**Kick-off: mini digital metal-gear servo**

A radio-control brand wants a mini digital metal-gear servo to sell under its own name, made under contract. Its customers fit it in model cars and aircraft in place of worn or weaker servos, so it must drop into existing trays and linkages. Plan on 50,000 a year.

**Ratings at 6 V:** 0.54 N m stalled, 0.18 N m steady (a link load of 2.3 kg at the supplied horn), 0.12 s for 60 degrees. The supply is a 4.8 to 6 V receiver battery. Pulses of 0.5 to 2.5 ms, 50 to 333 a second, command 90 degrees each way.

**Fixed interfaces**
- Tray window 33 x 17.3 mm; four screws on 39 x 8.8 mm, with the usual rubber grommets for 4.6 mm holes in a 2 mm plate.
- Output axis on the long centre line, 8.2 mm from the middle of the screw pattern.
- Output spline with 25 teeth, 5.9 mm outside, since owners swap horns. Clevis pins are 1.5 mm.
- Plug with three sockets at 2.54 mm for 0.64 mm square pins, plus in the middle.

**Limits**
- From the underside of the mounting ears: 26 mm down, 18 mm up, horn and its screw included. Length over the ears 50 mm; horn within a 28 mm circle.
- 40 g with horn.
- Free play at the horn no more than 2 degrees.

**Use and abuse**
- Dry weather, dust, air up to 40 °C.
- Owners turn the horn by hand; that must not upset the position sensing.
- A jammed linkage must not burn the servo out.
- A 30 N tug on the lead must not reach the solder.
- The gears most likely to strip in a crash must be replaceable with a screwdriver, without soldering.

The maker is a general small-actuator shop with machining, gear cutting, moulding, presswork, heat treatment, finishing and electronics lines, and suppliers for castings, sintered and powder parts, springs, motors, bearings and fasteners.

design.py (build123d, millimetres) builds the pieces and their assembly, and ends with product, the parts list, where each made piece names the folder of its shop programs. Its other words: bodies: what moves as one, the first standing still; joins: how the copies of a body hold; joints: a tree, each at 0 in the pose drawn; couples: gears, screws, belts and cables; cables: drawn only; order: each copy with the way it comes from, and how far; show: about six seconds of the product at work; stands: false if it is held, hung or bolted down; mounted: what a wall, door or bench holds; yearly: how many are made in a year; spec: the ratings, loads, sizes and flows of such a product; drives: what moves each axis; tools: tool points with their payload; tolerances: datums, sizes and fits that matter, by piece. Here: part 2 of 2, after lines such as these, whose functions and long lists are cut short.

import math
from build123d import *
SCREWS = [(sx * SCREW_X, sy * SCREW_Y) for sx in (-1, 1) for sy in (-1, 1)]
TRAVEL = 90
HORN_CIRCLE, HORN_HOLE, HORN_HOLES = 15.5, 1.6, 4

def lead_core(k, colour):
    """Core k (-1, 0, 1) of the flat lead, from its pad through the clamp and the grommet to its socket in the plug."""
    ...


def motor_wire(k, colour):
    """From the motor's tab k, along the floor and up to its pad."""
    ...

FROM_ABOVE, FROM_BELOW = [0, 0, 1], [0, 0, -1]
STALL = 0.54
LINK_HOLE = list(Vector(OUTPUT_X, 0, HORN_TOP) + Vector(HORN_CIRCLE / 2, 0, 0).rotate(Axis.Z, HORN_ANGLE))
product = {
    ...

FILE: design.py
    # Rails: 4.8 to 6 V from the receiver, up to 1.95 A, on the brown and red cores (26 AWG) to J1;
    #        3.3 V, 10 mA, from the regulator U2 for the controller U1 and the potentiometer.
    # Motor: the bridge Q1 to Q4 (5 A; drives, brakes and coasts; each leg interlocked), by the red and black wires from J2.
    #        U1 works it by three lines: LOW1 (pad 14, PB0), UPPER (pad 13, PB1) and LOW2 (pad 12, PB2).
    # Potentiometer: its three legs are soldered in the board, the wiper to an analogue input of U1.
    # Pulse: the orange core, through R1 to U1. There is no holding brake or stop button: the receiver's switch cuts the supply.
    # U1's program (position loop, braking, cut-back when stalled) is loaded through the pad TP1 on the board's underside.
    # It holds the motor to 1.95 A: two thirds of the 6 V at standstill, and more only as the horn speeds up.
    "cables": [lead_core(-1, "#5a2f22 plastic"), lead_core(0, "#d8281c plastic"), lead_core(1, "#f58232 plastic"),
               motor_wire(0, "red plastic"), motor_wire(1, "black plastic")],
    "order": [
        {"put": ["Middle case-1"]},
        # The motor's rear boss stands on the press's anvil, so that the shaft's end is backed while the pinion goes on.
        {"group": "motor", "steps": [{"put": ["Motor-1", "Motor shaft-1"]}, {"put": ["Motor pinion-1"], "from": FROM_ABOVE, "travel": 4}]},
        {"put": ["@motor"], "from": FROM_BELOW, "travel": 22},
        {"put": ["Motor screw-1", "Motor screw-2"], "from": FROM_ABOVE, "travel": 10},
        {"put": ["Lower bearing inner ring-1", "Lower bearing outer ring-1"], "from": FROM_ABOVE, "travel": 10},
        {"put": ["Main pin-1", "Idler pin-1"], "from": FROM_ABOVE, "travel": 7},
        {"put": ["First cluster-1"], "from": FROM_ABOVE, "travel": 20},
        {"put": ["Second cluster-1"], "from": FROM_ABOVE, "travel": 22},
        {"put": ["Third cluster-1"], "from": FROM_ABOVE, "travel": 26},
        {"put": ["Output gear-1"], "from": FROM_ABOVE, "travel": 28},
        {"group": "top", "steps": [{"put": ["Top case-1"]},
                                   {"put": ["Upper bearing inner ring-1", "Upper bearing outer ring-1"], "from": FROM_BELOW, "travel": 15}]},
        # The shaft leads the top case on to the pins, whose push fit keeps it there when the case is turned over.
        {"put": ["@top"], "from": FROM_ABOVE, "travel": 54},
        # The potentiometer goes on to the shaft's tail in plain view, and is then screwed down.
        {"put": ["Potentiometer-1", "Potentiometer rotor-1"], "from": FROM_BELOW, "travel": 16},
        {"put": ["Potentiometer screw-1"], "from": FROM_BELOW, "travel": 24},
        # The lead is drawn through the grommet, and all five wires are soldered to the board, before it goes in.
        # Then the potentiometer's legs and the motor's tabs are soldered, and U1 is programmed; at its first start it learns both stops.
        {"put": ["Board-1"], "from": FROM_BELOW, "travel": 26},
        {"put": ["Grommet-1"], "from": FROM_BELOW, "travel": 26},
        {"put": ["Plug-1"], "from": FROM_ABOVE, "travel": 6},
        {"put": ["Bottom cover-1"], "from": FROM_BELOW, "travel": 36},
        {"put": [f"Case screw-{k + 1}" for k in range(len(SCREWS))], "from": FROM_BELOW, "travel": 56},
        {"put": ["Horn-1"], "from": FROM_ABOVE, "travel": 60},
        {"put": ["Horn screw-1"], "from": FROM_ABOVE, "travel": 72},
    ],
    "show": [
        {"move": {"output": TRAVEL}, "seconds": 1},
        {"move": {"output": -TRAVEL}, "seconds": 1.8},
        {"move": {"output": -30}, "seconds": 0.7},
        {"move": {"output": 30}, "seconds": 0.7},
        {"move": {"output": 60}, "seconds": 0.6},
        {"move": {"output": 0}, "seconds": 1.2},
    ],
    # In use it is screwed down by the four holes in the top case's ears, which take the horn's force and torque.
    "stands": False,
    "mounted": ["Top case-1"],
    "spec": {"grams": 35, "volts": 6,
             "loads": [{"joint": "output", "newton_metres": STALL},
                       {"on": "Horn-1", "newtons": round(2000 * STALL / HORN_CIRCLE), "way": [0, 1, 0], "at": LINK_HOLE}]},
}
